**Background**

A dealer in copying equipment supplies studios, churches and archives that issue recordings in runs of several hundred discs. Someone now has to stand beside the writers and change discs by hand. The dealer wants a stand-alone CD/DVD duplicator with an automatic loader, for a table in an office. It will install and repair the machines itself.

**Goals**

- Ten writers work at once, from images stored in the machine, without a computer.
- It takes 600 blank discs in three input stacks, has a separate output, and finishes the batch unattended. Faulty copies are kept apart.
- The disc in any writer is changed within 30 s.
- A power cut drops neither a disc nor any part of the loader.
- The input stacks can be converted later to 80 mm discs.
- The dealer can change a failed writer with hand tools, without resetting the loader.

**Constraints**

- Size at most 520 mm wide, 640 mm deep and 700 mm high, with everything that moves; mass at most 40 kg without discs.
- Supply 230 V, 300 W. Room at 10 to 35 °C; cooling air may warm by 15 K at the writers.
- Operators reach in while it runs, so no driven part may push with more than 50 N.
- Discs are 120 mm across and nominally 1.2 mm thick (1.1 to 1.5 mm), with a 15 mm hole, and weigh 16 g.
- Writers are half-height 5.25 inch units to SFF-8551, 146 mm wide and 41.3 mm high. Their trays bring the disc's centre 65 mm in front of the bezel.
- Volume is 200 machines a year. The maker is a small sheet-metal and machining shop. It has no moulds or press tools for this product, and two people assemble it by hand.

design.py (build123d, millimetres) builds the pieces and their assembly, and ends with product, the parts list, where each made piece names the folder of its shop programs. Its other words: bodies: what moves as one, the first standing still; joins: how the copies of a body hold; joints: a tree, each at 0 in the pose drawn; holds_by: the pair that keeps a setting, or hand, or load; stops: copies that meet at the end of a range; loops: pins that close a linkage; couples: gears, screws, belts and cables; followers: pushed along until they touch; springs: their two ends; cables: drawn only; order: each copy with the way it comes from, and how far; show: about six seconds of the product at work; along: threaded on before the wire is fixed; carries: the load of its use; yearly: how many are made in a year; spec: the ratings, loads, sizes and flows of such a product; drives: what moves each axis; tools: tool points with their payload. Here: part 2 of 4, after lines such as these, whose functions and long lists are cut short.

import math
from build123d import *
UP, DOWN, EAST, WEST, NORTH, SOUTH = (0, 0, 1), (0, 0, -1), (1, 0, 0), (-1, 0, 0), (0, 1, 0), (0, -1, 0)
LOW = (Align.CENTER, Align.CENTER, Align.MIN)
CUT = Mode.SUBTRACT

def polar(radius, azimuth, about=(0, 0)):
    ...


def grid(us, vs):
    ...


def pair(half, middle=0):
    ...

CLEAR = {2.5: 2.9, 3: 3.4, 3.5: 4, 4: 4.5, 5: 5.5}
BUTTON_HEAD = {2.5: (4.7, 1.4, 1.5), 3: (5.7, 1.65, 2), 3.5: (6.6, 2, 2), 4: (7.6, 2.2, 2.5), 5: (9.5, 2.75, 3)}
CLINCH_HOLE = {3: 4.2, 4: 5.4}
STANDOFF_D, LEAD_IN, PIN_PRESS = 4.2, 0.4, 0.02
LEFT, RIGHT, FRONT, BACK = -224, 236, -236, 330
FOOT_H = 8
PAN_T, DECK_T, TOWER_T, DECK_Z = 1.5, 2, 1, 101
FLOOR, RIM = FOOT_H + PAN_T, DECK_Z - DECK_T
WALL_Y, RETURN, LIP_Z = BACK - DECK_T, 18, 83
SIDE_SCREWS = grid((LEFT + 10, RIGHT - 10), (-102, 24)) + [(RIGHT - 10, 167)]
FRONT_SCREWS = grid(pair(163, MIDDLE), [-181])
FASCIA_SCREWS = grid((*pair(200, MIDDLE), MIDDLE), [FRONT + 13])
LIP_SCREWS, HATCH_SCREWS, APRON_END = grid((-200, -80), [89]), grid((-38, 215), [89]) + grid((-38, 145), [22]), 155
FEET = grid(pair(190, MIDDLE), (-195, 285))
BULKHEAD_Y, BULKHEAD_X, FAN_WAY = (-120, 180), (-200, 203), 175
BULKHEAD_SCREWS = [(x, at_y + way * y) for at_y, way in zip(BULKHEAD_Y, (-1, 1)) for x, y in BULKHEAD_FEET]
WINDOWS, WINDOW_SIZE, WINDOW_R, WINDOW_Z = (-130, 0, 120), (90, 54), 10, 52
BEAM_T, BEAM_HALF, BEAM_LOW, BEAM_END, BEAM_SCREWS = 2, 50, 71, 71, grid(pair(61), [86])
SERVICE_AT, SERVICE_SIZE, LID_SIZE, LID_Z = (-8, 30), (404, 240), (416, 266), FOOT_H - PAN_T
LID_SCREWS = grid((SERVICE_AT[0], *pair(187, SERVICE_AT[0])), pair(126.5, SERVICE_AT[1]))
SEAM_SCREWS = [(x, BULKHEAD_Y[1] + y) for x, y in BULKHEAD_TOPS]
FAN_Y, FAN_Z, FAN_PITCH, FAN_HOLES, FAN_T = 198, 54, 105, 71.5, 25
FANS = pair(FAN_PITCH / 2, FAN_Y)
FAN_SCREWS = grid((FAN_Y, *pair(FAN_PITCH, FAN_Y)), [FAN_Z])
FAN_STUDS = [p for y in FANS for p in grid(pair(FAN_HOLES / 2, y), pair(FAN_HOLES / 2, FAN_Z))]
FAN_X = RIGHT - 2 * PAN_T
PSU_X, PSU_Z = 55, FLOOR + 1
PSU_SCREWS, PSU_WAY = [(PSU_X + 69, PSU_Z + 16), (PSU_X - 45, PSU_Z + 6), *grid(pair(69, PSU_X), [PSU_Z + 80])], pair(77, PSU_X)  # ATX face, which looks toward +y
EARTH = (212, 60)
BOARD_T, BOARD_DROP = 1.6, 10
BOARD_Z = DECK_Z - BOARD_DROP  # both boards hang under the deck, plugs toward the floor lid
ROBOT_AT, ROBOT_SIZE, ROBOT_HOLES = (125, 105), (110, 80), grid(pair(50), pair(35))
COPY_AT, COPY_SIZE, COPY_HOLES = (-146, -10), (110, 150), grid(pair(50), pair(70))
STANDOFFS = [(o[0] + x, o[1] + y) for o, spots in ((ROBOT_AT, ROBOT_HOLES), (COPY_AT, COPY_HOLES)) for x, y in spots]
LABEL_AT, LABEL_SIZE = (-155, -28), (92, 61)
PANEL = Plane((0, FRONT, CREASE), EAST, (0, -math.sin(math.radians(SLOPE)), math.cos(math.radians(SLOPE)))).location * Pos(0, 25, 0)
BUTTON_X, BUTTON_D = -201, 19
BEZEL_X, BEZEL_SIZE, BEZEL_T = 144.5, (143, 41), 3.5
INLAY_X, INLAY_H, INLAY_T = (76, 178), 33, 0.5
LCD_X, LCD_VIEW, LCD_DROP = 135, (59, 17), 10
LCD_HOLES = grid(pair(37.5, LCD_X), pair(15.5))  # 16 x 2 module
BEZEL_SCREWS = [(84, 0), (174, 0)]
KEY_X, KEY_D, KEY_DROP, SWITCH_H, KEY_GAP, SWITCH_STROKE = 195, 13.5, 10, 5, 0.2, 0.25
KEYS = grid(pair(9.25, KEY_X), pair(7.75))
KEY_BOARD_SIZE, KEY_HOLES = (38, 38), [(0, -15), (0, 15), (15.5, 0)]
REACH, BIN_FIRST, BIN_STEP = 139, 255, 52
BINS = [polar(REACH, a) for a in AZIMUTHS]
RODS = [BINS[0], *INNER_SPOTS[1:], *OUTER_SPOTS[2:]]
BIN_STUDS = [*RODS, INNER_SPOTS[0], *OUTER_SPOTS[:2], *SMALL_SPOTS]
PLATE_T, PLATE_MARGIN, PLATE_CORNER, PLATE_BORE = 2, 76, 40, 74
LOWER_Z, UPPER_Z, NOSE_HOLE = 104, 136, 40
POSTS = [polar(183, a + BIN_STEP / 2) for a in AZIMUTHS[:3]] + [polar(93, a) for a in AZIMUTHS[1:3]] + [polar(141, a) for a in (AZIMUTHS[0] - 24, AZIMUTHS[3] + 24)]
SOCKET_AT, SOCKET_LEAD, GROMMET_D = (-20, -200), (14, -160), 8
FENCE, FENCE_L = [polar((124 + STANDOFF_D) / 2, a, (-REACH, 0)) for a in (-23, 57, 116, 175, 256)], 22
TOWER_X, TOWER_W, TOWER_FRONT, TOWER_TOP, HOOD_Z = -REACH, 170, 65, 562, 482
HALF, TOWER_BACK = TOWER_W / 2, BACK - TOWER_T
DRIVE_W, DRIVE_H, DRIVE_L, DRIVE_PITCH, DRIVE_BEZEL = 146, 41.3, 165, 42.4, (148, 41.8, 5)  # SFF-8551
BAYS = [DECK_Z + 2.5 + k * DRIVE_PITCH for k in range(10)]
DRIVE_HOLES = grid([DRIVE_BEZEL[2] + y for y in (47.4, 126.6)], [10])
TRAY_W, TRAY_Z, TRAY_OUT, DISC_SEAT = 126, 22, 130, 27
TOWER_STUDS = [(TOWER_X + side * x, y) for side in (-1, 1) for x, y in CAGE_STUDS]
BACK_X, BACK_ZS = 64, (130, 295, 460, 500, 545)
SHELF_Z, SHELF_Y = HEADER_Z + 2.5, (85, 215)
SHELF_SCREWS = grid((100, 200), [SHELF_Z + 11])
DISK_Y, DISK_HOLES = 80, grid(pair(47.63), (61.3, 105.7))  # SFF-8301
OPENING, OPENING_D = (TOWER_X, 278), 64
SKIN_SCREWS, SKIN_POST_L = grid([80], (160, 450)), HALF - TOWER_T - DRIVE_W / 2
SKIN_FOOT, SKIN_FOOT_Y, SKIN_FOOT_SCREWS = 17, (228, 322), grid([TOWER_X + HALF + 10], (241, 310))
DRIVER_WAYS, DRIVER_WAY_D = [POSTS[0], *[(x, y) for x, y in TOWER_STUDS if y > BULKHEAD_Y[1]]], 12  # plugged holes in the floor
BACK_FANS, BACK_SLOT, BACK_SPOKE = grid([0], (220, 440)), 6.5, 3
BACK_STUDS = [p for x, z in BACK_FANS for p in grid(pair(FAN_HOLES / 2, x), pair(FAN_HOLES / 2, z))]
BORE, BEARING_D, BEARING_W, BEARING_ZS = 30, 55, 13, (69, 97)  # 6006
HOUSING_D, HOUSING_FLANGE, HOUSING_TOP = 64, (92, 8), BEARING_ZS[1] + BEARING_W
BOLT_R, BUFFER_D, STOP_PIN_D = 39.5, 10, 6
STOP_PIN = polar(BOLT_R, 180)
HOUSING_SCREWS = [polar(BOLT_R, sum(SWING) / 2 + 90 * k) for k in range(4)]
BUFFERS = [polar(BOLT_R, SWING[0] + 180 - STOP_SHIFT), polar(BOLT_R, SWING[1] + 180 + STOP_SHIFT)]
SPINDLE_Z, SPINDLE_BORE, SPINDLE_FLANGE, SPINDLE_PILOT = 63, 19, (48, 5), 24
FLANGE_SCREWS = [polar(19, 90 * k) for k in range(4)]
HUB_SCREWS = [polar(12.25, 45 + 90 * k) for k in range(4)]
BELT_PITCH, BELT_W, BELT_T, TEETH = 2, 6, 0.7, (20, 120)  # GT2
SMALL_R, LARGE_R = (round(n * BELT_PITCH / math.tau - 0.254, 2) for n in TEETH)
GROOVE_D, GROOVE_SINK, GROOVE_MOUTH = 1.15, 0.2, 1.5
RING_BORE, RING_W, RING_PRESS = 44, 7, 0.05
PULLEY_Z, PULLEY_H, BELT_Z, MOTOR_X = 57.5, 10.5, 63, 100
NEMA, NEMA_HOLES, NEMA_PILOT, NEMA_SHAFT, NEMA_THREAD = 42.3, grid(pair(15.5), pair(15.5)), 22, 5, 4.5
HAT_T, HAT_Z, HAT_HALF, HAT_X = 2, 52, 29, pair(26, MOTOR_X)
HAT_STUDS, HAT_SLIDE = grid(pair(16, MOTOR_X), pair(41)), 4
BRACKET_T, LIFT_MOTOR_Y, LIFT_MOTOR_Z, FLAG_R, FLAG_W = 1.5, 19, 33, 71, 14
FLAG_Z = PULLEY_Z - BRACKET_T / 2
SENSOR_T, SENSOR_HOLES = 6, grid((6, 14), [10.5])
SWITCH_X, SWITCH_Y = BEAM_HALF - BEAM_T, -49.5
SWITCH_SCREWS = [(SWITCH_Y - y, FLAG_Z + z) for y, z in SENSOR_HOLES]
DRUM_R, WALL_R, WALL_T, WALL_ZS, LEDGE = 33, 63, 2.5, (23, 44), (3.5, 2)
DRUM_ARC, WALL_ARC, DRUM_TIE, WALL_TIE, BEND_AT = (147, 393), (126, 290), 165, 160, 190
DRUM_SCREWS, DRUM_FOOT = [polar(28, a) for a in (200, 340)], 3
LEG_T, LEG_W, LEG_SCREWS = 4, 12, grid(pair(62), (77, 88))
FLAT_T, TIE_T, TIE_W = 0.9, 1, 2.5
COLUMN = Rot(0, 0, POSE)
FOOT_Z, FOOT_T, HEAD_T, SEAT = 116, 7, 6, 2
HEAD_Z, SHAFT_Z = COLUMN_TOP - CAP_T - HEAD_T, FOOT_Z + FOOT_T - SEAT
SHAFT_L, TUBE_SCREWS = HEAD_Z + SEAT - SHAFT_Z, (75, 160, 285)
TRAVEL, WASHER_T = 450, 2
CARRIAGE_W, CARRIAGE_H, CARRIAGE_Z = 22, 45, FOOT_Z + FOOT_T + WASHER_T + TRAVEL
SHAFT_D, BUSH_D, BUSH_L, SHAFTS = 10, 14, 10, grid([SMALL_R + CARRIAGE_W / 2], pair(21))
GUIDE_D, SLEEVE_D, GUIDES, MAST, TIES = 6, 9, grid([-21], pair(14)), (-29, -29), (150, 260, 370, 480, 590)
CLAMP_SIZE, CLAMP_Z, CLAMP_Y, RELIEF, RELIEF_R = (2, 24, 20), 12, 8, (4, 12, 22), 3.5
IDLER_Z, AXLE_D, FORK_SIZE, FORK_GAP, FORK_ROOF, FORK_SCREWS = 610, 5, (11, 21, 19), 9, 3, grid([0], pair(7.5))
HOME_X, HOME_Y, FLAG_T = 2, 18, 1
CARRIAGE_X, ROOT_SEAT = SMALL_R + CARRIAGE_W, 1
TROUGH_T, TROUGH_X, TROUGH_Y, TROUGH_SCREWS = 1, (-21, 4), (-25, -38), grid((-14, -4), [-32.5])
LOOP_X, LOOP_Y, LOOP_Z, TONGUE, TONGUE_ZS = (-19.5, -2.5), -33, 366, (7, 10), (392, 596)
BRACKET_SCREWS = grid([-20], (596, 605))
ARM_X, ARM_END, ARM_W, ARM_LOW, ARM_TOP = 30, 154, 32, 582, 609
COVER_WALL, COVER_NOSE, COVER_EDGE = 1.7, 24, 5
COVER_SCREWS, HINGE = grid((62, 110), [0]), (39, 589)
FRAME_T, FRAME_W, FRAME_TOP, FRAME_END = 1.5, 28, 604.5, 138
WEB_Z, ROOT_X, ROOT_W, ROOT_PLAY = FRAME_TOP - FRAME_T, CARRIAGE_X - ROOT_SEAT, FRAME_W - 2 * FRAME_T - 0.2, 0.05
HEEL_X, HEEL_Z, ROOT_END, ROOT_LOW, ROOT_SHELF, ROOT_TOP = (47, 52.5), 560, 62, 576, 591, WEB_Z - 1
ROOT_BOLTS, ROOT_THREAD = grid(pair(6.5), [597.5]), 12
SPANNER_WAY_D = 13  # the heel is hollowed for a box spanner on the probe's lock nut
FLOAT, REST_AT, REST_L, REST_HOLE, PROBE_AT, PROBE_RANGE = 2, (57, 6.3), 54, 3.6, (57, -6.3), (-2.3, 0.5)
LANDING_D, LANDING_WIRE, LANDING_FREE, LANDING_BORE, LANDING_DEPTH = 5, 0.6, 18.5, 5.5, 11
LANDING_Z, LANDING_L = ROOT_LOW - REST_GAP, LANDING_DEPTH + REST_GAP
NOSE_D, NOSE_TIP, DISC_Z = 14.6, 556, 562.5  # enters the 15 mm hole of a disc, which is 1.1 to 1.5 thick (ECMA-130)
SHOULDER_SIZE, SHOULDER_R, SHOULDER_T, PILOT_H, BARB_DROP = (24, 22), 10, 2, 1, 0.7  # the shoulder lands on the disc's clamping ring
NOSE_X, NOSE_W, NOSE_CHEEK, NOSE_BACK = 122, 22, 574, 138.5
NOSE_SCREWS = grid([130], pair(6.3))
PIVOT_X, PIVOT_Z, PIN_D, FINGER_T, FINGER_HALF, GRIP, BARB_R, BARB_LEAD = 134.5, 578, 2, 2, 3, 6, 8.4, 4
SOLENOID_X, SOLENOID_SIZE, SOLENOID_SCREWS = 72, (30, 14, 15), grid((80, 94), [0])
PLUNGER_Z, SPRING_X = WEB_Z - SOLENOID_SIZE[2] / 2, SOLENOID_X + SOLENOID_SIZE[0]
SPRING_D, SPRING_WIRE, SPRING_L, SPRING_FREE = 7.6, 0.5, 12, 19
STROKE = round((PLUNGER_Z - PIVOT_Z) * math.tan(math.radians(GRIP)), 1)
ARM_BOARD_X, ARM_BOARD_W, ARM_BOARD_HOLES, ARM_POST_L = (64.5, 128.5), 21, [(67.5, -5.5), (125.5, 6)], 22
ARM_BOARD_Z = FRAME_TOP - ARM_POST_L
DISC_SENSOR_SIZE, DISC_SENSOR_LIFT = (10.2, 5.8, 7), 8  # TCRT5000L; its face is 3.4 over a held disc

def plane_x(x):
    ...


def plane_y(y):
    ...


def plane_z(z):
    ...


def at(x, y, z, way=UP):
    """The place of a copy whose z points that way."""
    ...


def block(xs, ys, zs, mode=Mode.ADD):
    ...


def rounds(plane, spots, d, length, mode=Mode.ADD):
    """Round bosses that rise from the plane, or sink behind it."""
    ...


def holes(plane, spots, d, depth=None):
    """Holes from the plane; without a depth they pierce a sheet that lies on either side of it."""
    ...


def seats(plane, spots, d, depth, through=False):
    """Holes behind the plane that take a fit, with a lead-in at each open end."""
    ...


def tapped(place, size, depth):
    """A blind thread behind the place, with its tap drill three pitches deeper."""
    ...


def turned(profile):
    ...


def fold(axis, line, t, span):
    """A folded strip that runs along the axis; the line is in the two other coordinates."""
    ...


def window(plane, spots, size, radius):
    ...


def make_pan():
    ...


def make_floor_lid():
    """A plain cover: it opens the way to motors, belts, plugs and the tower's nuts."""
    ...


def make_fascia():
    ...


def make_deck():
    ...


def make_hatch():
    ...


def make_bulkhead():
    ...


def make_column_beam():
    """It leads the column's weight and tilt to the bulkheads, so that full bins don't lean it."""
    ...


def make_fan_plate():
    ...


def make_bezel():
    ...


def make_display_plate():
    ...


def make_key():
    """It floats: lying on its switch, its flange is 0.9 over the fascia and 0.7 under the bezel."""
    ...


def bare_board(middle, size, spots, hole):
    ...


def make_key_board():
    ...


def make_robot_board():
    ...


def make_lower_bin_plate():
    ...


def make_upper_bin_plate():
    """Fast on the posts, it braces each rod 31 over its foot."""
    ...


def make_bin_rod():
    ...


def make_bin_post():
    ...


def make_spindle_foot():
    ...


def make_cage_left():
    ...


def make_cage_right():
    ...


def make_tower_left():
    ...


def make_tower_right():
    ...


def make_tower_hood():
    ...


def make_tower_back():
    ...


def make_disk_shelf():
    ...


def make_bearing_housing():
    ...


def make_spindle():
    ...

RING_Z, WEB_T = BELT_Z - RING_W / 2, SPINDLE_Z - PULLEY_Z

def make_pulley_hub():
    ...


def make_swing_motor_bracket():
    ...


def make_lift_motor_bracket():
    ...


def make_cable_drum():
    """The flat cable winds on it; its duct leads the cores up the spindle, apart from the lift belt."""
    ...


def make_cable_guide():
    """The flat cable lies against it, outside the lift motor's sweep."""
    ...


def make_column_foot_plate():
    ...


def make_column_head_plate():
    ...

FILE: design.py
def make_home_flag():
    face, side = SMALL_R - CLAMP_SIZE[0], HOME_Y + FLAG_T / 2
    with BuildPart() as part:
        fold("z", [(face, 0), (face, side), (HOME_X - 7.5, side)], FLAG_T, (CLAMP_Z - 6, CARRIAGE_H + 1))
        block((face - FLAG_T, face), (-CLAMP_Y - 5, 1), pair(6, CLAMP_Z))
        block((face - FLAG_T, face), (0, FORK_SIZE[1] / 2 + 0.7), (CLAMP_Z + 6, CARRIAGE_H + 1), CUT)
        holes(plane_x(face), grid(pair(CLAMP_Y), [CLAMP_Z]), CLEAR[3])
    return part.part


def make_cable_trough():
    """Its web keeps the loop from the counterweight, its front flange from the carriage."""
    (rear, front), (web, edge), low, bend = TROUGH_X, TROUGH_Y, FOOT_Z + FOOT_T, 2 * TROUGH_T
    with BuildPart() as part:
        fold("z", [(front, edge), (front, web), (rear, web), (rear, edge)], TROUGH_T, (low + 2 * bend, TONGUE_ZS[0]))
        fold("z", [(front, edge), (front, web), (rear + bend, web)], TROUGH_T, (TONGUE_ZS[0], HEAD_Z - 2 * bend))
        for tab in ([(edge, low), (web, low), (web, low + 10)], [(web, HEAD_Z - 10), (web, HEAD_Z), (edge, HEAD_Z)]):
            fold("x", tab, TROUGH_T, (rear + bend, front - bend))
        block((rear, rear + TROUGH_T), pair(TONGUE[0] / 2, LOOP_Y), (TONGUE_ZS[0], TONGUE_ZS[0] + TONGUE[1]))
        for z in (low, HEAD_Z):
            holes(plane_z(z), TROUGH_SCREWS, CLINCH_HOLE[3])
    return part.part


BRACKET_Z, BRACKET_H, BRACKET_Y, TONGUE_X = TONGUE_ZS[1] + TONGUE[1], 10, TROUGH_Y[1] - 1.5, LOOP_X[1] + 0.5 + TROUGH_T
BRACKET_LINE = [(CARRIAGE_X, -16.5), (CARRIAGE_X, -27), (CARRIAGE_X + 27 + BRACKET_Y, BRACKET_Y), (TONGUE_X, BRACKET_Y), (TONGUE_X, LOOP_Y + TONGUE[0] / 2)]
SLANT_MIDDLE, SLANT_FACES, BAND_Z = [(a + b) / 2 for a, b in zip(*BRACKET_LINE[1:3])], -45, BRACKET_Z + BRACKET_H / 2


def make_cable_bracket():
    """It reaches from the carriage round the trough's flange, and carries the loop's moving end. The cable is tied to its outside, away from the flange's edge."""
    y, low = BRACKET_SCREWS[0]
    with BuildPart() as part:
        fold("z", BRACKET_LINE, TROUGH_T, (BRACKET_Z, BRACKET_Z + BRACKET_H))
        block((CARRIAGE_X, CARRIAGE_X + TROUGH_T), (BRACKET_LINE[0][1], y - 4), (low - 4, BRACKET_Z))
        block((TONGUE_X - TROUGH_T, TONGUE_X), pair(TONGUE[0] / 2, LOOP_Y), (TONGUE_ZS[1], BRACKET_Z))
        holes(plane_x(CARRIAGE_X), BRACKET_SCREWS, CLEAR[3])
    return part.part


# ---------------------------------------------------------------- arm

def make_arm_root():
    half = ROOT_W / 2
    with BuildPart() as part:
        with BuildSketch(plane_y(half)):
            Polygon((ROOT_X, ROOT_LOW), (HEEL_X[0], ROOT_LOW), (HEEL_X[0], HEEL_Z), (HEEL_X[1], HEEL_Z), (HEEL_X[1], ROOT_LOW), (ROOT_END, ROOT_LOW),
                    (ROOT_END, ROOT_SHELF), (HEEL_X[0], ROOT_SHELF), (HEEL_X[0], ROOT_TOP), (ROOT_X, ROOT_TOP), align=None)
        extrude(amount=ROOT_W)
        chamfer(part.edges().filter_by(Axis.X).group_by(Axis.Z)[-1], FRAME_T)
        holes(plane_x(ROOT_X), ROOT_BOLTS, CLEAR[4], HEEL_X[0] - ROOT_X)
        seats(plane_y(-half), [HINGE], SLEEVE_D, ROOT_W, through=True)
        holes(plane_z(ROOT_LOW), [PROBE_AT], 5, ROOT_SHELF - ROOT_LOW)
        holes(plane_z(HEEL_Z), [PROBE_AT], SPANNER_WAY_D, ROOT_LOW - HEEL_Z)
        holes(plane_z(ROOT_LOW), [REST_AT], REST_HOLE, ROOT_SHELF - ROOT_LOW)
        holes(plane_z(ROOT_LOW), [REST_AT], LANDING_BORE, LANDING_DEPTH)
    return part.part


def make_arm_frame():
    half = FRAME_W / 2
    with BuildPart() as part:
        fold("x", [(half, ARM_LOW + 1), (half, FRAME_TOP), (-half, FRAME_TOP), (-half, ARM_LOW + 1)], FRAME_T, (ARM_X, FRAME_END))
        holes(plane_z(FRAME_TOP), [REST_AT, *SOLENOID_SCREWS, *NOSE_SCREWS], CLEAR[3])
        holes(plane_z(FRAME_TOP), COVER_SCREWS, CLINCH_HOLE[3])
        holes(plane_z(FRAME_TOP), ARM_BOARD_HOLES[:1], STANDOFF_D)
        window(plane_z(FRAME_TOP), [(HEEL_X[0] + 4, 0)], (7, 8), 1.5)  # way for the flat cable
        for y in pair(half):
            holes(plane_y(y), [HINGE], GUIDE_D - PIN_PRESS)
    return part.part


def cover_body(wall):
    """The cover's outside, or with a wall the room in it."""
    with BuildPart() as part:
        with BuildSketch(plane_y(ARM_W / 2 - wall)) as side:
            Polygon((ARM_X, ARM_LOW), (ARM_END - wall, ARM_LOW), (ARM_END - wall, ARM_TOP - wall), (ARM_X, ARM_TOP - wall), align=None)
            fillet(side.vertices().group_by(Axis.X)[-1].sort_by(Axis.Y)[-1], COVER_NOSE - wall)
        extrude(amount=ARM_W - 2 * wall)
        fillet([e for e in part.edges() if abs(e.center().Y) > 1 and e.center().Z > ARM_LOW + 0.1 and e.center().X > ARM_X + 0.1], COVER_EDGE - wall)
    return part.part


def make_arm_cover():
    with BuildPart() as part:
        add(cover_body(0))
        add(cover_body(COVER_WALL), mode=CUT)
        rounds(plane_z(FRAME_TOP), COVER_SCREWS, 9.5, ARM_TOP - FRAME_TOP - 1)
        holes(plane_z(FRAME_TOP + 1.5), COVER_SCREWS, 6.2, 4)
        holes(plane_z(FRAME_TOP), COVER_SCREWS, CLEAR[3])
        for side in (-1, 1):
            rounds(plane_y(side * FRAME_W / 2), [HINGE], 9, -side)
            holes(plane_y(side * ARM_W / 2), [HINGE], CLEAR[3])
        window(plane_z(ARM_TOP), [(ARM_X, 0)], (14, 10), 2)  # way for the flat cable
    return part.part


NOSE_R, FINGER_STOP, FINGER_SLOT = NOSE_D / 2, PIVOT_X + FINGER_HALF, FINGER_T + 0.3
NOSE_CONE, NOSE_BEVEL, CHEEK_R, PLUNGER_ROOM = DISC_Z - PILOT_H - NOSE_TIP, 6, 4.5, 6.4
NECK_Z = DISC_Z + SHOULDER_T


def make_gripper_nose():
    """Its shoulder sets the depth in a stack. It is full size only within the top disc, and tapers away from the second."""
    front = REACH + NOSE_R
    with BuildPart() as part:
        with BuildSketch(plane_z(NOSE_TIP)):
            with Locations((REACH, 0)):
                Circle(NOSE_R)
                Rectangle(NOSE_R, NOSE_D, align=(Align.MAX, Align.CENTER))
        extrude(amount=ARM_BOARD_Z - NOSE_TIP)
        block((NOSE_X, NOSE_BACK), pair(NOSE_R), (NOSE_TIP, DISC_Z), CUT)
        with Locations((REACH, 0, NOSE_TIP)):
            add(turned([(NOSE_R - NOSE_CONE * math.tan(math.radians(30)), 0), (NOSE_D, 0), (NOSE_D, NOSE_CONE + 0.1), (NOSE_R + 0.1 * math.tan(math.radians(30)), NOSE_CONE + 0.1)]), mode=CUT)
        with BuildSketch(plane_y(NOSE_R)):
            with Locations((NOSE_X, (NECK_Z + NOSE_CHEEK) / 2)):
                RectangleRounded(2 * (NOSE_BACK - NOSE_X), NOSE_CHEEK - NECK_Z, CHEEK_R)
        extrude(amount=NOSE_D, mode=CUT)
        with BuildSketch(plane_z(DISC_Z)):
            with Locations((REACH, 0)):
                RectangleRounded(*SHOULDER_SIZE, SHOULDER_R)
        extrude(amount=SHOULDER_T)
        with BuildSketch(plane_y(NOSE_W / 2)):
            Polygon((NOSE_X, ARM_BOARD_Z), (front, ARM_BOARD_Z), (front, WEB_Z - NOSE_BEVEL), (front - NOSE_BEVEL, WEB_Z), (NOSE_X, WEB_Z), align=None)
        extrude(amount=NOSE_W)
        block((NOSE_X, FINGER_STOP), pair(FINGER_SLOT / 2), (NOSE_TIP, WEB_Z), CUT)
        with BuildSketch(plane_z(PLUNGER_Z - 3)):
            with Locations((NOSE_X, 0)):
                SlotCenterToCenter(2 * (FINGER_STOP - NOSE_X), PLUNGER_ROOM)
        extrude(amount=WEB_Z - PLUNGER_Z + 3, mode=CUT)
        holes(plane_y(NOSE_R), [(PIVOT_X, PIVOT_Z)], PIN_D, NOSE_D)
        for x, y in NOSE_SCREWS:
            tapped(at(x, y, WEB_Z), 3, 8)
        tapped(at(*ARM_BOARD_HOLES[1], ARM_BOARD_Z, DOWN), 2.5, 7.5)
    return part.part


def make_gripper_finger():
    """About its pivot. Its point bites the top disc's bore 0.85 under the shoulder, with 0.7 to spare before its stop.
    The flank below clears the second disc; drawn in, it is as steep as the nose's cone, and centres a disc that lies outward in its bin."""
    top, barb, edge = PLUNGER_Z - PIVOT_Z, DISC_Z - BARB_DROP - PIVOT_Z, REACH - BARB_R - PIVOT_X
    with BuildPart() as part:
        with BuildSketch(plane_y(FINGER_T / 2)):
            Polygon((-FINGER_HALF, top + 3), (-FINGER_HALF, -2), (edge + 0.9, barb + 4), (edge, barb), (edge + 2, barb - BARB_LEAD), (edge + 3.2, barb - BARB_LEAD),
                    (0.5, barb + 5), (FINGER_HALF - 0.6, -2), (FINGER_HALF - 0.3, 2), (FINGER_HALF, top - 6), (FINGER_HALF, top + 3), align=None)
            with Locations((0, top + 3)):
                SlotCenterToCenter(6.6, PIN_D + 0.2, rotation=90, mode=CUT)
            Circle(PIN_D / 2 + 0.025, mode=CUT)
        extrude(amount=FINGER_T, dir=SOUTH)
    return part.part


def make_grip_spring():
    return ring(SPRING_D - 2 * SPRING_WIRE, SPRING_D, SPRING_L)


def make_landing_spring():
    return ring(LANDING_D - 2 * LANDING_WIRE, LANDING_D, LANDING_L)


# ---------------------------------------------------------------- bought parts

def ring(bore, outside, length):
    return turned([(bore / 2, 0), (outside / 2, 0), (outside / 2, length), (bore / 2, length)])


def screw(kind, size, length):
    r = size / 2
    d, height, key = BUTTON_HEAD[size]
    shank = [(0, -length), (r - 0.1 * size, -length), (r, 0.1 * size - length)]
    head = {"ISO7380": [(r, 0), (d / 2, 0), (d / 2, 0.2 * height), (0.38 * d, 0.7 * height), (0.24 * d, height), (0, height)],
            "ISO10642": [(r, -0.62 * size), (1.12 * size, 0), (0, 0)],
            "ISO4762": [(r, 0), (0.75 * size + 0.5, 0), (0.75 * size + 0.5, size), (0, size)],
            "ISO4026": [(r, 0), (0, 0)]}[kind]
    with BuildPart() as part:
        add(turned(shank + head))
        with BuildSketch(plane_z(head[-1][1])):
            RegularPolygon((r if kind == "ISO4026" else key) / 2, 6, major_radius=False)
        extrude(amount=-0.35 * size, mode=CUT)
    return part.part


def nut(size, across, height):
    with BuildPart() as part:
        with BuildSketch():
            RegularPolygon(across / 2, 6, major_radius=False)
            Circle(size / 2, mode=CUT)
        extrude(amount=height)
    return part.part


def make_flange_nut():
    with BuildPart() as part:
        add(nut(4, 7, 4.5))
        add(turned([(2, 0), (5, 0), (5, 0.8), (3.4, 1.5), (2, 1.5)]))
    return part.part


def make_lock_nut():
    with BuildPart() as part:
        add(nut(3, 5.5, 2.4))
        add(turned([(1.5, 2.4), (2.6, 2.4), (2.2, 4), (1.5, 4)]))
    return part.part


def make_blind_standoff():
    """From its flush head."""
    r = STANDOFF_D / 2
    return turned([(0, 0), (r + 0.02, 0), (r + 0.02, DECK_T), (r, DECK_T), (r, BOARD_DROP), (1.5, BOARD_DROP), (1.5, 3), (0, 3)])


def clinch(size):
    r, shank, (body, height) = size / 2, CLINCH_HOLE[size] / 2, {3: (3.15, 1.5), 4: (3.95, 2)}[size]
    return turned([(r, -0.9), (shank, -0.9), (shank, 0), (body, 0), (body, height), (r, height)])


def pin(d, length):
    r, c = d / 2, d / 10
    return turned([(0, 0), (r - c, 0), (r, c), (r, length - c), (r - c, length), (0, length)])


def stud(d, length):
    return turned([(0, 0), (d / 2, 0), (d / 2, length - 0.12 * d), (0.38 * d, length), (0, length)])


def shaft(d, size, length=SHAFT_L, under=0.01):
    """Hardened and ground, tapped at both ends."""
    r, t, deep = (d - under) / 2, size / 2, 3 * size
    return turned([(0, deep), (t, deep), (t, 0), (r - 0.4, 0), (r, 0.4), (r, length - 0.4), (r - 0.4, length), (t, length), (t, length - deep), (0, length - deep)])


def make_foot():
    return turned([(2.25, 0), (12.5, 0), (11, -FOOT_H), (4.5, -FOOT_H), (4.5, -3), (2.25, -3)])


def make_grommet():
    """From the lower face of a sheet 2 thick."""
    r = GROMMET_D / 2
    return turned([(2.5, -1.2), (r, -1.2), (r + 0.8, 0), (r, 0), (r, 2), (r + 1.5, 2), (r + 1.5, 3.2), (2.5, 3.2)])


def make_cable_tie():
    """Round the mast and the cores beside it."""
    with BuildPart() as part:
        with BuildSketch():
            with Locations((1, 0)):
                SlotCenterToCenter(2, GUIDE_D + 2 * TIE_T)
                SlotCenterToCenter(2, GUIDE_D, mode=CUT)
        extrude(amount=TIE_W)
    return part.part


def flat_tie(sheet, width):
    """Round a wall of this thickness and width, and a flat cable on it."""
    with BuildPart() as part:
        with BuildSketch():
            RectangleRounded(sheet + 1 + 2 * TIE_T, width + 2 * TIE_T, TIE_T)
            Rectangle(sheet + 1, width, mode=CUT)
        extrude(amount=TIE_W / 2, both=True)
    return part.part


def make_edge_strip():
    """From the near face of a bulkhead; it snaps into a window."""
    with BuildPart() as part:
        for grown, low, high, mode in ((2.5, -1.2, 0, Mode.ADD), (0, 0, PAN_T, Mode.ADD), (0.6, PAN_T, PAN_T + 1.2, Mode.ADD), (-1.5, -1.2, PAN_T + 1.2, CUT)):
            with BuildSketch(plane_z(low)):
                RectangleRounded(WINDOW_SIZE[0] + 2 * grown, WINDOW_SIZE[1] + 2 * grown, WINDOW_R + grown)
            extrude(amount=high - low, mode=mode)
    return part.part


def make_floor_plug():
    r = DRIVER_WAY_D / 2
    return turned([(0, -1.2), (r + 1.5, -1.2), (r + 1.5, 0), (r, 0), (r, PAN_T), (r + 0.5, PAN_T), (r - 0.3, 4), (r - 1.2, 4), (r - 1.2, 0), (0, 0)])


def make_finger_pin():
    r = PIN_D / 2
    return turned([(0, 0), (r - 0.2, 0), (r, 0.2), (r, 9.5), (r + 0.05, 10), (r + 0.05, 14), (0, 14)])


def make_bushing():
    r = OPENING_D / 2
    return turned([(r - 2, -5), (r, -5), (r + 0.5, -DECK_T), (r, -DECK_T), (r, 0), (r + 2.5, 0), (r + 2.5, 1.5), (r - 2, 1.5)])


def make_label():
    with BuildPart() as part:
        with BuildSketch():
            RectangleRounded(*LABEL_SIZE, 1.5)
        extrude(amount=0.2)
    return part.part


def make_bin_socket():
    with BuildPart() as part:
        Box(15, 9, 8, align=LOW)
        with Locations((2.5, 0, 8)):
            Box(10, 9, 8, align=LOW)
        with Locations(*[(x, -4.5, z) for x, z in grid((0.4, 4.6), (7, 11.2))]):
            Box(3.2, 10, 3.2, mode=CUT)
    return part.part


def make_fan():
    with BuildPart() as part:
        with BuildSketch():
            RectangleRounded(80, 80, 4)
            Circle(38, mode=CUT)
            with Locations(*grid(pair(FAN_HOLES / 2), pair(FAN_HOLES / 2))):
                Circle(2.25, mode=CUT)
        extrude(amount=FAN_T)
        Cylinder(15, 3, align=LOW)
        for angle in (45, -45):
            Box(78, 3, 3, rotation=(0, 0, angle), align=LOW)
        Cylinder(11, 18, align=LOW)
    return part.part


def make_impeller():
    with BuildPart() as part:
        add(turned([(11, 4), (16, 4), (16, 22), (0, 22), (0, 18), (11, 18)]))
        with Locations(*[Rot(0, 0, 360 * k / 7) * Pos(25.5, 0, 13) * Rot(40, 0, 0) for k in range(7)]):
            Box(22, 20, 1)
    return part.part


def make_supply():
    """From the middle of its rear lower edge."""
    with BuildPart() as part:
        block(pair(75), (-140, 0), (0, 86))
        rounds(Plane.XY, grid(pair(60), (-125, -15)), 10, FLOOR - PSU_Z)
        holes(plane_y(0), [(x - PSU_X, z - PSU_Z) for x, z in PSU_SCREWS], 3.5, 8)
        with BuildSketch(plane_y(0)):
            for radius in (28, 21, 14):
                with Locations((-28, 42)):
                    Circle(radius)
                    Circle(radius - 4, mode=CUT)
            with Locations((36, 54)):
                RectangleRounded(24, 17, 3)  # IEC C14 inlet
        extrude(amount=12, mode=CUT)
        rounds(plane_y(-12), [(29, 52), (36, 57), (43, 52)], 2.5, -10)
        block((26, 46), (0, 3), (20, 33))  # mains switch
    return part.part


SATA_PORTS = [(8 * (k - 5), 52) for k in range(11)]
COPY_PLUGS = {"power": (38, 25), "serial": (38, 5), "display": (6, -62), "keys": (26, -62)}


def make_copy_controller():
    with BuildPart() as part:
        add(bare_board((0, 0), COPY_SIZE, COPY_HOLES, 3.2))
        with Locations(plane_z(BOARD_T)):
            with Locations(*SATA_PORTS):
                Box(6, 17, 8, align=LOW)
            with Locations((-15, -10)):
                Box(28, 28, 10, align=LOW)
            with Locations(*COPY_PLUGS.values()):
                Box(14, 7, 8, align=LOW)
    return part.part


def make_display():
    with BuildPart() as part:
        add(bare_board((0, 0), (80, 36), [(x - LCD_X, y) for x, y in LCD_HOLES], 2.9))
        block(pair(35), pair(12), (BOARD_T, BOARD_T + LCD_DROP - PAN_T - 0.2))
        block((-30, 10), (13, 17), (0, -6))
    return part.part


def make_button():
    r = BUTTON_D / 2
    return turned([(0, -30), (7, -30), (7, -20), (r, -20), (r, 0), (r + 1.5, 0), (r + 1.5, 1), (r + 0.5, 2), (r - 1, 2), (r - 1, -7), (0, -7)])


def make_button_cap():
    r = BUTTON_D / 2 - 1
    return turned([(0, -5), (r, -5), (r, 2), (r - 1.5, 3), (r - 5, 3.6), (0, 3.7)])


DOOR_Z = (TRAY_Z - 1, TRAY_Z + 16)


def make_writer():
    """From the middle of its front lower edge."""
    w, h, t = DRIVE_BEZEL
    with BuildPart() as part:
        block(pair(w / 2), (0, t), pair(h / 2, DRIVE_H / 2))
        chamfer(part.edges().group_by(Axis.Y)[0], 0.6)
        block(pair(DRIVE_W / 2), (t, t + DRIVE_L), (0, DRIVE_H))
        block(pair(TRAY_W / 2 + 2.5), (0, 2.5), (DOOR_Z[0] - 0.5, DOOR_Z[1] + 0.5), CUT)
        block(pair(TRAY_W / 2 + 0.2), (0, t), (TRAY_Z - 0.1, DISC_SEAT + 4.1), CUT)
        block(pair(TRAY_W / 2 + 3), (t, 160), (TRAY_Z - 0.1, DISC_SEAT + 4.1), CUT)
        block((46, 64), (0, -0.8), (8, 13))  # eject key
        block((28, 33), (0, 0.6), (9.5, 11.5), CUT)  # lamp
        block((8, 52), (t + DRIVE_L - 6, t + DRIVE_L), (3, 9), CUT)  # SATA data and power socket
        for side in (-1, 1):
            holes(plane_x(side * DRIVE_W / 2), DRIVE_HOLES, 3, -6 * side)
    return part.part


def make_tray():
    with BuildPart() as part:
        block(pair(TRAY_W / 2 + 2), (0, 2.5), DOOR_Z)
        block(pair(TRAY_W / 2), (2.5, 150), (TRAY_Z, DISC_SEAT + 4))
        block(pair(TRAY_W / 2 + 2.5), (DRIVE_BEZEL[2] + TRAY_OUT, 150), (TRAY_Z, DISC_SEAT + 4))
        holes(plane_z(DISC_SEAT), [(0, TRAY_OUT - TOWER_FRONT)], 121.5, 4)
        holes(plane_z(DISC_SEAT - 1.5), [(0, TRAY_OUT - TOWER_FRONT)], 81, 2)
        with BuildSketch(plane_z(TRAY_Z)):
            with Locations((0, TRAY_OUT - TOWER_FRONT + 22)):
                SlotCenterToCenter(44, 40, rotation=90)
        extrude(amount=9, mode=CUT)
    return part.part


def make_hard_disk():
    with BuildPart() as part:
        block(pair(50.8), (0, 147), (0, 26.1))
        block((0, 44), (141, 147), (1, 7), CUT)  # SATA data and power socket
        holes(Plane.XY, DISK_HOLES, 3.5, 5)
    return part.part


def stepper(length):
    """From the middle of its face; the shaft points up."""
    with BuildPart() as part:
        Box(NEMA, NEMA, length, align=(Align.CENTER, Align.CENTER, Align.MAX))
        chamfer(part.edges().filter_by(Axis.Z), 4)
        rounds(Plane.XY, [(0, 0)], NEMA_PILOT, 2)
        block((NEMA / 2, NEMA / 2 + 5), pair(8), (2 - length, 11 - length))  # socket
        holes(plane_z(-7), [(0, 0)], 26, 14 - length)
        holes(plane_z(2), [(0, 0)], NEMA_SHAFT + 0.04, -length)
        holes(Plane.XY, NEMA_HOLES, 3, -NEMA_THREAD)
    return part.part


def rotor(length):
    with BuildPart() as part:
        rounds(plane_z(2.5 - length), [(0, 0)], NEMA_SHAFT, length + 21.5)
        rounds(plane_z(-7.1), [(0, 0)], 25.7, 14.2 - length)
        block((2, 3), pair(3), (5, 24), CUT)
    return part.part


def grooves(radius, teeth, z, width):
    """GT2 grooves round a pulley: a round root, and a flared mouth."""
    with BuildSketch() as groove:
        Circle(GROOVE_D / 2)
        Polygon((0, -0.5), (GROOVE_SINK, -GROOVE_MOUTH / 2), (1, -GROOVE_MOUTH / 2), (1, GROOVE_MOUTH / 2), (GROOVE_SINK, GROOVE_MOUTH / 2), (0, 0.5), align=None)
    with BuildSketch(plane_z(z)) as sketch:
        with PolarLocations(radius - GROOVE_SINK, teeth, 180 / teeth):
            add(groove.sketch)
    extrude(sketch.sketch, amount=width, mode=CUT)


def make_swing_pulley():
    bore = RING_BORE / 2
    with BuildPart() as part:
        add(turned([(bore + LEAD_IN, 0), (LARGE_R, 0), (LARGE_R, RING_W), (bore, RING_W), (bore, LEAD_IN)]))
        grooves(LARGE_R, TEETH[1], 0, RING_W)
    return part.part


def make_motor_pulley():
    """From the middle of its teeth; the hub is above."""
    bore = NEMA_SHAFT / 2
    with BuildPart() as part:
        add(turned([(bore, -5), (8, -5), (8, -3.5), (SMALL_R, -3.5), (SMALL_R, 3.5), (8, 3.5), (8, 11), (bore, 11)]))
        grooves(SMALL_R, TEETH[0], -3.5, 7)
        holes(plane_x(0), [(0, 7.5)], 3, 8)
    return part.part


def make_idler():
    with BuildPart() as part:
        add(turned([(3.5, -4.25), (9, -4.25), (9, -3.25), (SMALL_R, -3.25), (SMALL_R, 3.25), (9, 3.25), (9, 4.25), (3.5, 4.25)]))
        grooves(SMALL_R, TEETH[0], -3.25, 6.5)
    return part.part


def belt(first, second, distance):
    """Its back, round two pulleys on the x axis."""
    lean = math.degrees(math.acos((first - second) / distance))
    with BuildPart() as part:
        with BuildSketch():
            for grown, mode in ((BELT_T, Mode.ADD), (0, CUT)):
                a, b = first + grown, second + grown
                with BuildLine() as loop:
                    ThreePointArc(polar(a, lean), (-a, 0), polar(a, -lean))
                    Line(polar(a, -lean), polar(b, -lean, (distance, 0)))
                    ThreePointArc(polar(b, -lean, (distance, 0)), (distance + b, 0), polar(b, lean, (distance, 0)))
                    Line(polar(b, lean, (distance, 0)), polar(a, lean))
                make_face(mode=mode)
        extrude(amount=BELT_W / 2, both=True)
    return part.part


def make_belt_clamp():  # its teeth, which hold the belt, are left out
    with BuildPart() as part:
        Box(CLAMP_SIZE[1], CLAMP_SIZE[2], CLAMP_SIZE[0], align=LOW)
        holes(Plane.XY, grid(pair(CLAMP_Y), [0]), CLEAR[3])
    return part.part


def make_slot_sensor():
    """From the mouth of its slot, on its mounting face."""
    with BuildPart() as part:
        block((0, 18), pair(6.5), (0, SENSOR_T))
        block((0, 9), pair(2.5), (0, SENSOR_T), CUT)
        block((2, 18), (6.5, 14.5), (0, 2))
        holes(Plane.XY, SENSOR_HOLES, 3.2)
    return part.part


def make_solenoid():
    """From the middle of its front face; the plunger points along x."""
    length, w, h = SOLENOID_SIZE
    with BuildPart() as part:
        block((-length, 0), pair(w / 2), pair(h / 2))
        holes(plane_x(0), [(0, 0)], 6.1, -20 - STROKE)
        holes(plane_z(h / 2), [(x - SPRING_X, y) for x, y in SOLENOID_SCREWS], 3, -3.5)
    return part.part


def make_plunger():
    eye = PIVOT_X - SPRING_X
    with BuildPart() as part:
        rounds(plane_x(-20), [(0, 0)], 6, 20 + SPRING_L)
        rounds(plane_x(SPRING_L), [(0, 0)], 8, 1)
        rounds(plane_x(SPRING_L), [(0, 0)], 5.4, eye + 2.5 - SPRING_L)
        block((eye - 5, eye + 3), pair(FINGER_SLOT / 2), pair(3), CUT)
        holes(plane_y(3), [(eye, 0)], PIN_D, 6)
    return part.part


def make_disc_sensor():
    """It only tells that a disc is there."""
    length, width, height = DISC_SENSOR_SIZE
    with BuildPart() as part:
        Box(length - 1, width - 0.6, DISC_SENSOR_LIFT, align=LOW)
        block(pair(length / 2), pair(width / 2), (DISC_SENSOR_LIFT, DISC_SENSOR_LIFT + height))
        holes(plane_z(DISC_SENSOR_LIFT + height), grid(pair(2.2), [0]), 3, -1)
    return part.part


PROBE_BODY, PROBE_PIN = (-5, 21), (16, WEB_Z - ROOT_LOW)  # from the root's lower face


def make_probe():
    (low, high), floor = PROBE_BODY, PROBE_PIN[0] + PROBE_RANGE[0]
    return turned([(0, low), (2.5, low), (2.5, high), (1.3, high), (1.3, floor), (0, floor)])


def make_probe_pin():
    """The resting frame holds it in, 0.2 past its trip point, so a broken lead reads as a landing."""
    low, high = PROBE_PIN
    return turned([(0, low), (1.3, low), (1.3, high - 1), (0.6, high), (0, high)])


def raceway(r):
    """The row of balls, drawn as a ridge of the outer ring in the groove of the inner one."""
    return [(r, BEARING_W / 2 - 3), (r - 1.5, BEARING_W / 2 - 1), (r - 1.5, BEARING_W / 2 + 1), (r, BEARING_W / 2 + 3)]


def make_outer_ring():
    r, race = BEARING_D / 2, BORE / 2 + 4
    return turned([*raceway(race)[::-1], (race, 0.3), (r - 3.5, 0.3), (r - 3.5, 0), (r - 0.7, 0), (r, 0.7), (r, BEARING_W - 0.7), (r - 0.7, BEARING_W), (r - 3.5, BEARING_W), (r - 3.5, BEARING_W - 0.3), (race, BEARING_W - 0.3)])


def make_inner_ring():
    r = BORE / 2
    return turned([(r, 0.7), (r + 0.7, 0), (r + 4, 0), *raceway(r + 4), (r + 4, BEARING_W), (r + 0.7, BEARING_W), (r, BEARING_W - 0.7)])


TOWER = Pos(TOWER_X, 0, 0)
SIDES = (-1, 1)
SWING_MOTOR_L, LIFT_MOTOR_L = 40, 34

if __name__ == "__main__":
    m3x4, m3x5, m3x6, m3x8, m4x6, m4x8, m5x12, m5x16 = (screw("ISO7380", *s) for s in ((3, 4), (3, 5), (3, 6), (3, 8), (4, 6), (4, 8), (5, 12), (5, 16)))
    m25x8, unc_short, unc_long = (screw("ISO7380", *s) for s in ((2.5, 8), (3.5, 4.8), (3.5, 8)))

    sunk3x8, sunk3x10, sunk4x12 = (screw("ISO10642", *s) for s in ((3, 8), (3, 10), (4, 12)))
    cap3x12, cap4x30, grub = screw("ISO4762", 3, 12), screw("ISO4762", 4, 30), screw("ISO4026", 3, 4)
    clinch3, clinch4, nut4, washer4 = clinch(3), clinch(4), nut(4, 7, 3.2), ring(4.3, 9, 0.8)
    standoff3, standoff25, skin_post = make_blind_standoff(), ring(2.5, STANDOFF_D, LCD_DROP), ring(3, STANDOFF_D, SKIN_POST_L)
    fence_post = ring(3, STANDOFF_D, FENCE_L)
    stud4x10, stud4x12, stud4x30, stud5x12, stud5 = (stud(*s) for s in ((4, 10), (4, 12), (4, 30), (5, 12), (5, 16)))
    bulkhead, foot, fan, impeller, key, rod, post = make_bulkhead(), make_foot(), make_fan(), make_impeller(), make_key(), make_bin_rod(), make_bin_post()
    writer, tray, pulley, sensor, clamp = make_writer(), make_tray(), make_motor_pulley(), make_slot_sensor(), make_belt_clamp()
    inner_ring, outer_ring, buffer, spacer = make_inner_ring(), make_outer_ring(), ring(STOP_PIN_D - 0.4, BUFFER_D, 10), ring(5.3, 15, LOWER_Z - DECK_Z)
    guide_shaft, guide_rod, end_washer = shaft(SHAFT_D, 4), shaft(GUIDE_D, 3), ring(SHAFT_D - 0.4, 16, WASHER_T)
    bush, sleeve = ring(SHAFT_D + 0.05, BUSH_D + 0.04, BUSH_L), ring(GUIDE_D + 0.05, SLEEVE_D + 0.04, BUSH_L)
    buffer_pin, grommet, flange_nut, edge_strip, floor_plug = pin(STOP_PIN_D, 22), make_grommet(), make_flange_nut(), make_edge_strip(), make_floor_plug()
    tie, loop_tie, wall_tie = make_cable_tie(), flat_tie(TROUGH_T, TONGUE[0]), flat_tie(WALL_T, WALL_ZS[1] - WALL_ZS[0])
    bulkheads = [at(0, y, 0) * Rot(0, 0, turn) for y, turn in zip(BULKHEAD_Y, (180, 0))]
    panel_posts = LCD_HOLES + [(KEY_X + x, y) for x, y in KEY_HOLES]
    fans = [at(FAN_X - FAN_T, y, FAN_Z, EAST) for y in FANS] + [TOWER * at(x, TOWER_BACK, z, SOUTH) for x, z in BACK_FANS]  # those in the base blow in, those in the tower out
    fan_studs = [at(FAN_X + PAN_T, y, z, WEST) for y, z in FAN_STUDS] + [TOWER * at(x, BACK, z, SOUTH) for x, z in BACK_STUDS]
    fan_nuts = [at(FAN_X - FAN_T, y, z, WEST) for y, z in FAN_STUDS] + [TOWER * at(x, TOWER_BACK - FAN_T, z, SOUTH) for x, z in BACK_STUDS]
    trough_ends = ((FOOT_Z + FOOT_T + TROUGH_T, UP), (HEAD_Z - TROUGH_T, DOWN))
    assembly = Compound(children=[
        Location() * make_pan(),  # Pan-1
        *[at(x, y, RIM - PAN_T, DOWN) * clinch3 for x, y in SIDE_SCREWS],  # Rim nut
        *[at(x, WALL_Y - PAN_T, z, SOUTH) * clinch3 for x, z in LIP_SCREWS + HATCH_SCREWS],  # Wall nut
        *[at(x, y, FLOOR) * clinch4 for x, y in FEET],  # Foot nut
        *[at(x, y, FOOT_H) * foot for x, y in FEET],  # Foot
        *[at(x, y, FOOT_H - 3, DOWN) * m4x8 for x, y in FEET],  # Foot screw
        *[at(x, y, FLOOR) * clinch3 for x, y in LID_SCREWS],  # Floor lid nut
        at(0, 0, LID_Z) * make_floor_lid(),  # Floor lid-1
        *[at(x, y, LID_Z, DOWN) * m3x6 for x, y in LID_SCREWS],  # Floor lid screw
        *[at(x, y, FOOT_H) * floor_plug for x, y in DRIVER_WAYS],  # Floor plug
        at(*EARTH, FOOT_H) * stud4x10,  # Earth stud-1
        at(*EARTH, FLOOR) * washer4,  # Earth washer-1
        at(*EARTH, FLOOR + 0.8) * nut4,  # Earth nut-1
        *[place * bulkhead for place in bulkheads],  # Bulkhead
        *[place * at(x, 0, z, NORTH) * edge_strip for place in bulkheads for x, z in grid(WINDOWS, [WINDOW_Z])],  # Edge strip
        *[place * at(x, -BEAM_T, z, SOUTH) * clinch4 for place in bulkheads for x, z in BEAM_SCREWS],  # Beam nut
        *[place * at(x, PAN_T, z, NORTH) * m4x6 for place in bulkheads for x, z in BEAM_SCREWS],  # Beam screw
        Location() * make_column_beam(),  # Column beam-1
        *[at(x, y, FLOOR + PAN_T) * clinch3 for x, y in BULKHEAD_SCREWS],  # Bulkhead nut
        *[at(x, y, RIM - PAN_T, DOWN) * clinch3 for x, y in SEAM_SCREWS],  # Seam nut
        *[at(x, y, FOOT_H, DOWN) * m3x6 for x, y in BULKHEAD_SCREWS + FASCIA_SCREWS],  # Floor screw
        at(FAN_X, 0, 0) * make_fan_plate(),  # Fan plate-1
        *[at(FAN_X, y, z, WEST) * clinch3 for y, z in FAN_SCREWS],  # Fan plate nut
        *[place * stud4x30 for place in fan_studs],  # Fan stud
        *[place * fan for place in fans],  # Fan
        *[place * impeller for place in fans],  # Fan impeller
        *[place * nut4 for place in fan_nuts],  # Fan nut with thread lock
        *[at(RIGHT, y, z, EAST) * m3x6 for y, z in FAN_SCREWS],  # Fan plate screw
        at(PSU_X, WALL_Y, PSU_Z) * make_supply(),  # Power supply-1
        *[at(x, BACK, z, NORTH) * unc_long for x, z in PSU_SCREWS],  # Supply screw
        *[at(x, y, DECK_Z, DOWN) * standoff3 for x, y in STANDOFFS],  # Board standoff
        at(*ROBOT_AT, BOARD_Z) * Rot(0, 180, 0) * make_robot_board(),  # Robot board-1
        at(*COPY_AT, BOARD_Z) * Rot(0, 180, 0) * make_copy_controller(),  # Copy controller-1
        *[at(x, y, BOARD_Z - BOARD_T, DOWN) * m3x6 for x, y in STANDOFFS],  # Board screw
        Location() * make_fascia(),  # Fascia-1
        *[at(x, y, FLOOR + PAN_T) * clinch3 for x, y in FASCIA_SCREWS],  # Fascia low nut
        *[at(x, y, RIM - PAN_T, DOWN) * clinch3 for x, y in FRONT_SCREWS],  # Fascia top nut
        *[PANEL * at(x, y, -PAN_T, DOWN) * clinch3 for x, y in BEZEL_SCREWS],  # Bezel nut
        *[PANEL * at(x, y, 0, DOWN) * standoff25 for x, y in panel_posts],  # Panel standoff
        PANEL * at(LCD_X, 0, -LCD_DROP - BOARD_T) * make_display(),  # Display-1
        PANEL * at(KEY_X, 0, -KEY_DROP - BOARD_T) * make_key_board(),  # Key board-1
        *[PANEL * at(x, y, -LCD_DROP - BOARD_T, DOWN) * m25x8 for x, y in panel_posts],  # Panel screw
        *[PANEL * at(x, y, 0) * key for x, y in KEYS],  # Key
        PANEL * make_bezel(),  # Bezel-1
        *[PANEL * at(x, y, BEZEL_T - INLAY_T) * sunk3x8 for x, y in BEZEL_SCREWS],  # Bezel screw
        PANEL * at(0, 0, BEZEL_T - INLAY_T) * make_display_plate(),  # Display plate-1
        PANEL * at(BUTTON_X, 0, 0) * make_button(),  # Power button-1
        PANEL * at(BUTTON_X, 0, 0) * make_button_cap(),  # Power button cap-1
        PANEL * at(BUTTON_X, 0, -PAN_T, DOWN) * nut(BUTTON_D, 22, 3),  # Button nut-1
        Location() * make_deck(),  # Deck-1
        Location() * make_hatch(),  # Hatch-1
        *[at(x, y, DECK_Z) * m3x6 for x, y in SIDE_SCREWS + FRONT_SCREWS + SEAM_SCREWS],  # Deck screw
        *[at(x, BACK, z, NORTH) * m3x6 for x, z in LIP_SCREWS + HATCH_SCREWS],  # Lip screw
        at(*OPENING, DECK_Z) * make_bushing(),  # Cable bushing-1
        at(*LABEL_AT, DECK_Z) * make_label(),  # Label-1
        *[at(x, y, RIM) * fence_post for x, y in FENCE],  # Fence post
        *[at(x, y, DECK_Z) * spacer for x, y in POSTS],  # Bin spacer
        at(0, 0, LOWER_Z) * make_lower_bin_plate(),  # Lower bin plate-1
        *[at(x, y, LOWER_Z) * stud5 for x, y in BIN_STUDS],  # Bin stud
        *[at(x, y, LOWER_Z + PLATE_T) * post for x, y in POSTS],  # Bin post
        *[at(x, y, RIM, DOWN) * m5x16 for x, y in POSTS],  # Post screw
        at(*SOCKET_AT, LOWER_Z + PLATE_T) * make_bin_socket(),  # Bin socket-1
        *[at(*SOCKET_LEAD, z) * grommet for z in (RIM, LOWER_Z)],  # Grommet
        at(0, 0, UPPER_Z) * make_upper_bin_plate(),  # Upper bin plate-1
        *[at(x, y, UPPER_Z + PLATE_T, DOWN) * stud5x12 for x, y in POSTS],  # Post stud
        at(*BINS[0], LOWER_Z + PLATE_T) * make_spindle_foot(),  # Spindle foot-1
        *[at(x, y, LOWER_Z + PLATE_T) * rod for x, y in RODS],  # Bin rod
        TOWER * make_tower_left(),  # Tower left-1
        TOWER * make_tower_right(),  # Tower right-1
        TOWER * make_cage_left(),  # Cage left-1
        TOWER * make_cage_right(),  # Cage right-1
        *[at(x, y, DECK_Z + TOWER_T, DOWN) * stud4x10 for x, y in TOWER_STUDS],  # Cage stud
        *[at(x, y, RIM, DOWN) * flange_nut for x, y in TOWER_STUDS],  # Tower nut
        *[TOWER * at(side * DRIVE_W / 2, y, z, (side, 0, 0)) * skin_post for side in SIDES for y, z in SKIN_SCREWS],  # Side standoff
        *[TOWER * at(side * HALF, y, z, (side, 0, 0)) * m3x6 for side in SIDES for y, z in SKIN_SCREWS],  # Side screw
        *[at(x, y, RIM, DOWN) * clinch3 for x, y in SKIN_FOOT_SCREWS],  # Hatch nut
        *[at(x, y, DECK_Z + TOWER_T) * m3x6 for x, y in SKIN_FOOT_SCREWS],  # Tower foot screw
        *[TOWER * at(x, TOWER_BACK - 2 * TOWER_T, z, SOUTH) * clinch3 for x, z in grid(pair(BACK_X), BACK_ZS)],  # Cage nut
        *[TOWER * at(0, TOWER_FRONT, bay) * writer for bay in BAYS],  # Writer
        *[TOWER * at(0, TOWER_FRONT, bay) * tray for bay in BAYS],  # Tray
        *[TOWER * at(side * (DRIVE_W / 2 + TOWER_T), TOWER_FRONT + y, bay + z, (side, 0, 0)) * m3x6 for side in SIDES for bay in BAYS for y, z in DRIVE_HOLES],  # Writer screw with thread lock
        TOWER * make_disk_shelf(),  # Disk shelf-1
        *[TOWER * at(side * (DRIVE_W / 2 - TOWER_T), y, z, (-side, 0, 0)) * clinch3 for side in SIDES for y, z in SHELF_SCREWS],  # Shelf nut
        *[TOWER * at(side * (DRIVE_W / 2 + TOWER_T), y, z, (side, 0, 0)) * m3x6 for side in SIDES for y, z in SHELF_SCREWS],  # Shelf screw
        TOWER * at(0, DISK_Y, SHELF_Z + TOWER_T) * make_hard_disk(),  # Hard disk-1
        *[TOWER * at(x, DISK_Y + y, SHELF_Z, DOWN) * unc_short for x, y in DISK_HOLES],  # Disk screw
        TOWER * make_tower_hood(),  # Tower hood-1
        TOWER * at(0, BACK, 0) * make_tower_back(),  # Tower back-1
        *[TOWER * at(x, BACK, z, NORTH) * m3x6 for x, z in grid(pair(BACK_X), BACK_ZS)],  # Back screw
        at(0, 0, BEARING_ZS[0]) * make_bearing_housing(),  # Bearing housing-1
        *[at(0, 0, z) * outer_ring for z in BEARING_ZS],  # Bearing outer ring
        *[at(0, 0, z) * inner_ring for z in BEARING_ZS],  # Bearing inner ring
        *[at(x, y, DECK_Z) * m5x12 for x, y in HOUSING_SCREWS],  # Housing screw with thread lock
        *[at(x, y, RIM - BEAM_T - HOUSING_FLANGE[1]) * buffer_pin for x, y in BUFFERS],  # Buffer pin
        *[at(x, y, DECK_Z) * buffer for x, y in BUFFERS],  # Swing buffer
        Location() * make_swing_motor_bracket(),  # Swing motor bracket-1
        *[at(x, y, DECK_Z, DOWN) * stud4x12 for x, y in HAT_STUDS],  # Bracket stud
        *[at(x, y, RIM - HAT_T, DOWN) * flange_nut for x, y in HAT_STUDS],  # Bracket nut
        at(MOTOR_X, 0, HAT_Z) * stepper(SWING_MOTOR_L),  # Swing motor-1
        at(MOTOR_X, 0, HAT_Z) * rotor(SWING_MOTOR_L),  # Swing rotor-1
        *[at(MOTOR_X + x, y, HAT_Z + HAT_T) * m3x6 for x, y in NEMA_HOLES],  # Swing motor screw with thread lock
        at(MOTOR_X, 0, BELT_Z) * pulley,  # Motor pulley-1
        at(MOTOR_X + 6, 0, BELT_Z + 7.5, EAST) * grub,  # Set screw with thread lock-1
        at(0, 0, BELT_Z) * belt(LARGE_R, SMALL_R, MOTOR_X),  # Swing belt-1
        Plane((SWITCH_X, SWITCH_Y, FLAG_Z), SOUTH, WEST).location * sensor,  # Home switch-1
        *[at(BEAM_HALF, y, z, EAST) * clinch3 for y, z in SWITCH_SCREWS],  # Swing switch nut
        *[at(SWITCH_X - 2, y, z, WEST) * m3x6 for y, z in SWITCH_SCREWS],  # Swing switch screw
        Location() * make_cable_guide(),  # Cable guide-1
        *[at(BEAM_T - BEAM_HALF, y, z, EAST) * clinch3 for y, z in LEG_SCREWS],  # Guide nut
        *[at(-BEAM_HALF - LEG_T, y, z, WEST) * m3x8 for y, z in LEG_SCREWS],  # Guide screw
        Rot(0, 0, WALL_TIE) * at(WALL_R + (WALL_T - 1) / 2, 0, sum(WALL_ZS) / 2, SOUTH) * wall_tie,  # Swing cable tie-1
        COLUMN * Rot(0, 0, DRUM_TIE) * at(DRUM_R - (WALL_T - 1) / 2, 0, sum(WALL_ZS) / 2, SOUTH) * wall_tie,  # Swing cable tie-2
        COLUMN * at(0, 0, SPINDLE_Z) * make_spindle(),  # Spindle-1
        at(0, 0, PULLEY_Z + PULLEY_H) * ring(BORE + 0.3, BORE + 7, BEARING_ZS[0] - PULLEY_Z - PULLEY_H),  # Wave washer-1
        COLUMN * at(0, 0, PULLEY_Z) * make_pulley_hub(),  # Pulley hub-1
        COLUMN * at(0, 0, RING_Z) * make_swing_pulley(),  # Swing pulley-1
        COLUMN * make_lift_motor_bracket(),  # Lift motor bracket-1
        *[COLUMN * at(x, y, PULLEY_Z - BRACKET_T, DOWN) * cap3x12 for x, y in HUB_SCREWS],  # Hub screw with thread lock
        COLUMN * at(0, LIFT_MOTOR_Y, LIFT_MOTOR_Z, SOUTH) * Rot(0, 0, 180) * stepper(LIFT_MOTOR_L),  # Lift motor-1
        COLUMN * at(0, LIFT_MOTOR_Y, LIFT_MOTOR_Z, SOUTH) * rotor(LIFT_MOTOR_L),  # Lift rotor-1
        *[COLUMN * at(x, LIFT_MOTOR_Y - BRACKET_T, LIFT_MOTOR_Z + z, SOUTH) * m3x5 for x, z in NEMA_HOLES],  # Lift motor screw with thread lock
        COLUMN * at(0, 0, LIFT_MOTOR_Z, NORTH) * pulley,  # Motor pulley-2
        COLUMN * at(6, 7.5, LIFT_MOTOR_Z, EAST) * grub,  # Set screw with thread lock-2
        COLUMN * Plane((0, 0, LIFT_MOTOR_Z), UP, NORTH).location * belt(SMALL_R, SMALL_R, IDLER_Z - LIFT_MOTOR_Z),  # Lift belt-1
        COLUMN * make_cable_drum(),  # Cable drum-1
        *[COLUMN * at(x, y, PULLEY_Z) * clinch3 for x, y in DRUM_SCREWS],  # Drum nut
        *[COLUMN * at(x, y, PULLEY_Z - BRACKET_T - DRUM_FOOT, DOWN) * m3x6 for x, y in DRUM_SCREWS],  # Drum screw with thread lock
        COLUMN * at(0, 0, FOOT_Z) * make_column_foot_plate(),  # Column foot plate-1
        COLUMN * at(*STOP_PIN, FOOT_Z - 10) * pin(STOP_PIN_D, 16),  # Stop pin-1
        *[COLUMN * at(x, y, FOOT_Z + FOOT_T) * sunk4x12 for x, y in FLANGE_SCREWS],  # Flange screw
        *[COLUMN * at(x, y, SHAFT_Z) * guide_shaft for x, y in SHAFTS],  # Guide shaft
        *[COLUMN * at(x, y, SHAFT_Z) * guide_rod for x, y in [*GUIDES, MAST]],  # Guide rod
        *[COLUMN * at(*MAST, z) * tie for z in TIES],  # Cable tie
        COLUMN * make_cable_trough(),  # Cable trough-1
        *[COLUMN * at(x, y, z, way) * clinch3 for z, way in trough_ends for x, y in TROUGH_SCREWS],  # Trough nut
        *[COLUMN * at(x, y, z, way) * sunk3x10 for z, way in ((FOOT_Z, DOWN), (HEAD_Z + HEAD_T, UP)) for x, y in TROUGH_SCREWS],  # Trough screw
        *[COLUMN * at(x + side * 0.5, LOOP_Y, z + TONGUE[1] / 2) * loop_tie for side, x, z in zip(SIDES, LOOP_X, TONGUE_ZS)],  # Lift cable tie
        *[COLUMN * at(x, y, z, way) * sunk4x12 for z, way in ((FOOT_Z, DOWN), (HEAD_Z + HEAD_T, UP)) for x, y in SHAFTS],  # Shaft screw
        *[COLUMN * at(x, y, z, way) * sunk3x10 for z, way in ((FOOT_Z, DOWN), (HEAD_Z + HEAD_T, UP)) for x, y in [*GUIDES, MAST]],  # Rod screw
        *[COLUMN * at(x, y, z) * end_washer for z in (FOOT_Z + FOOT_T, HEAD_Z - WASHER_T) for x, y in SHAFTS],  # Lift buffer
        COLUMN * at(0, 0, HEAD_Z) * make_column_head_plate(),  # Column head plate-1
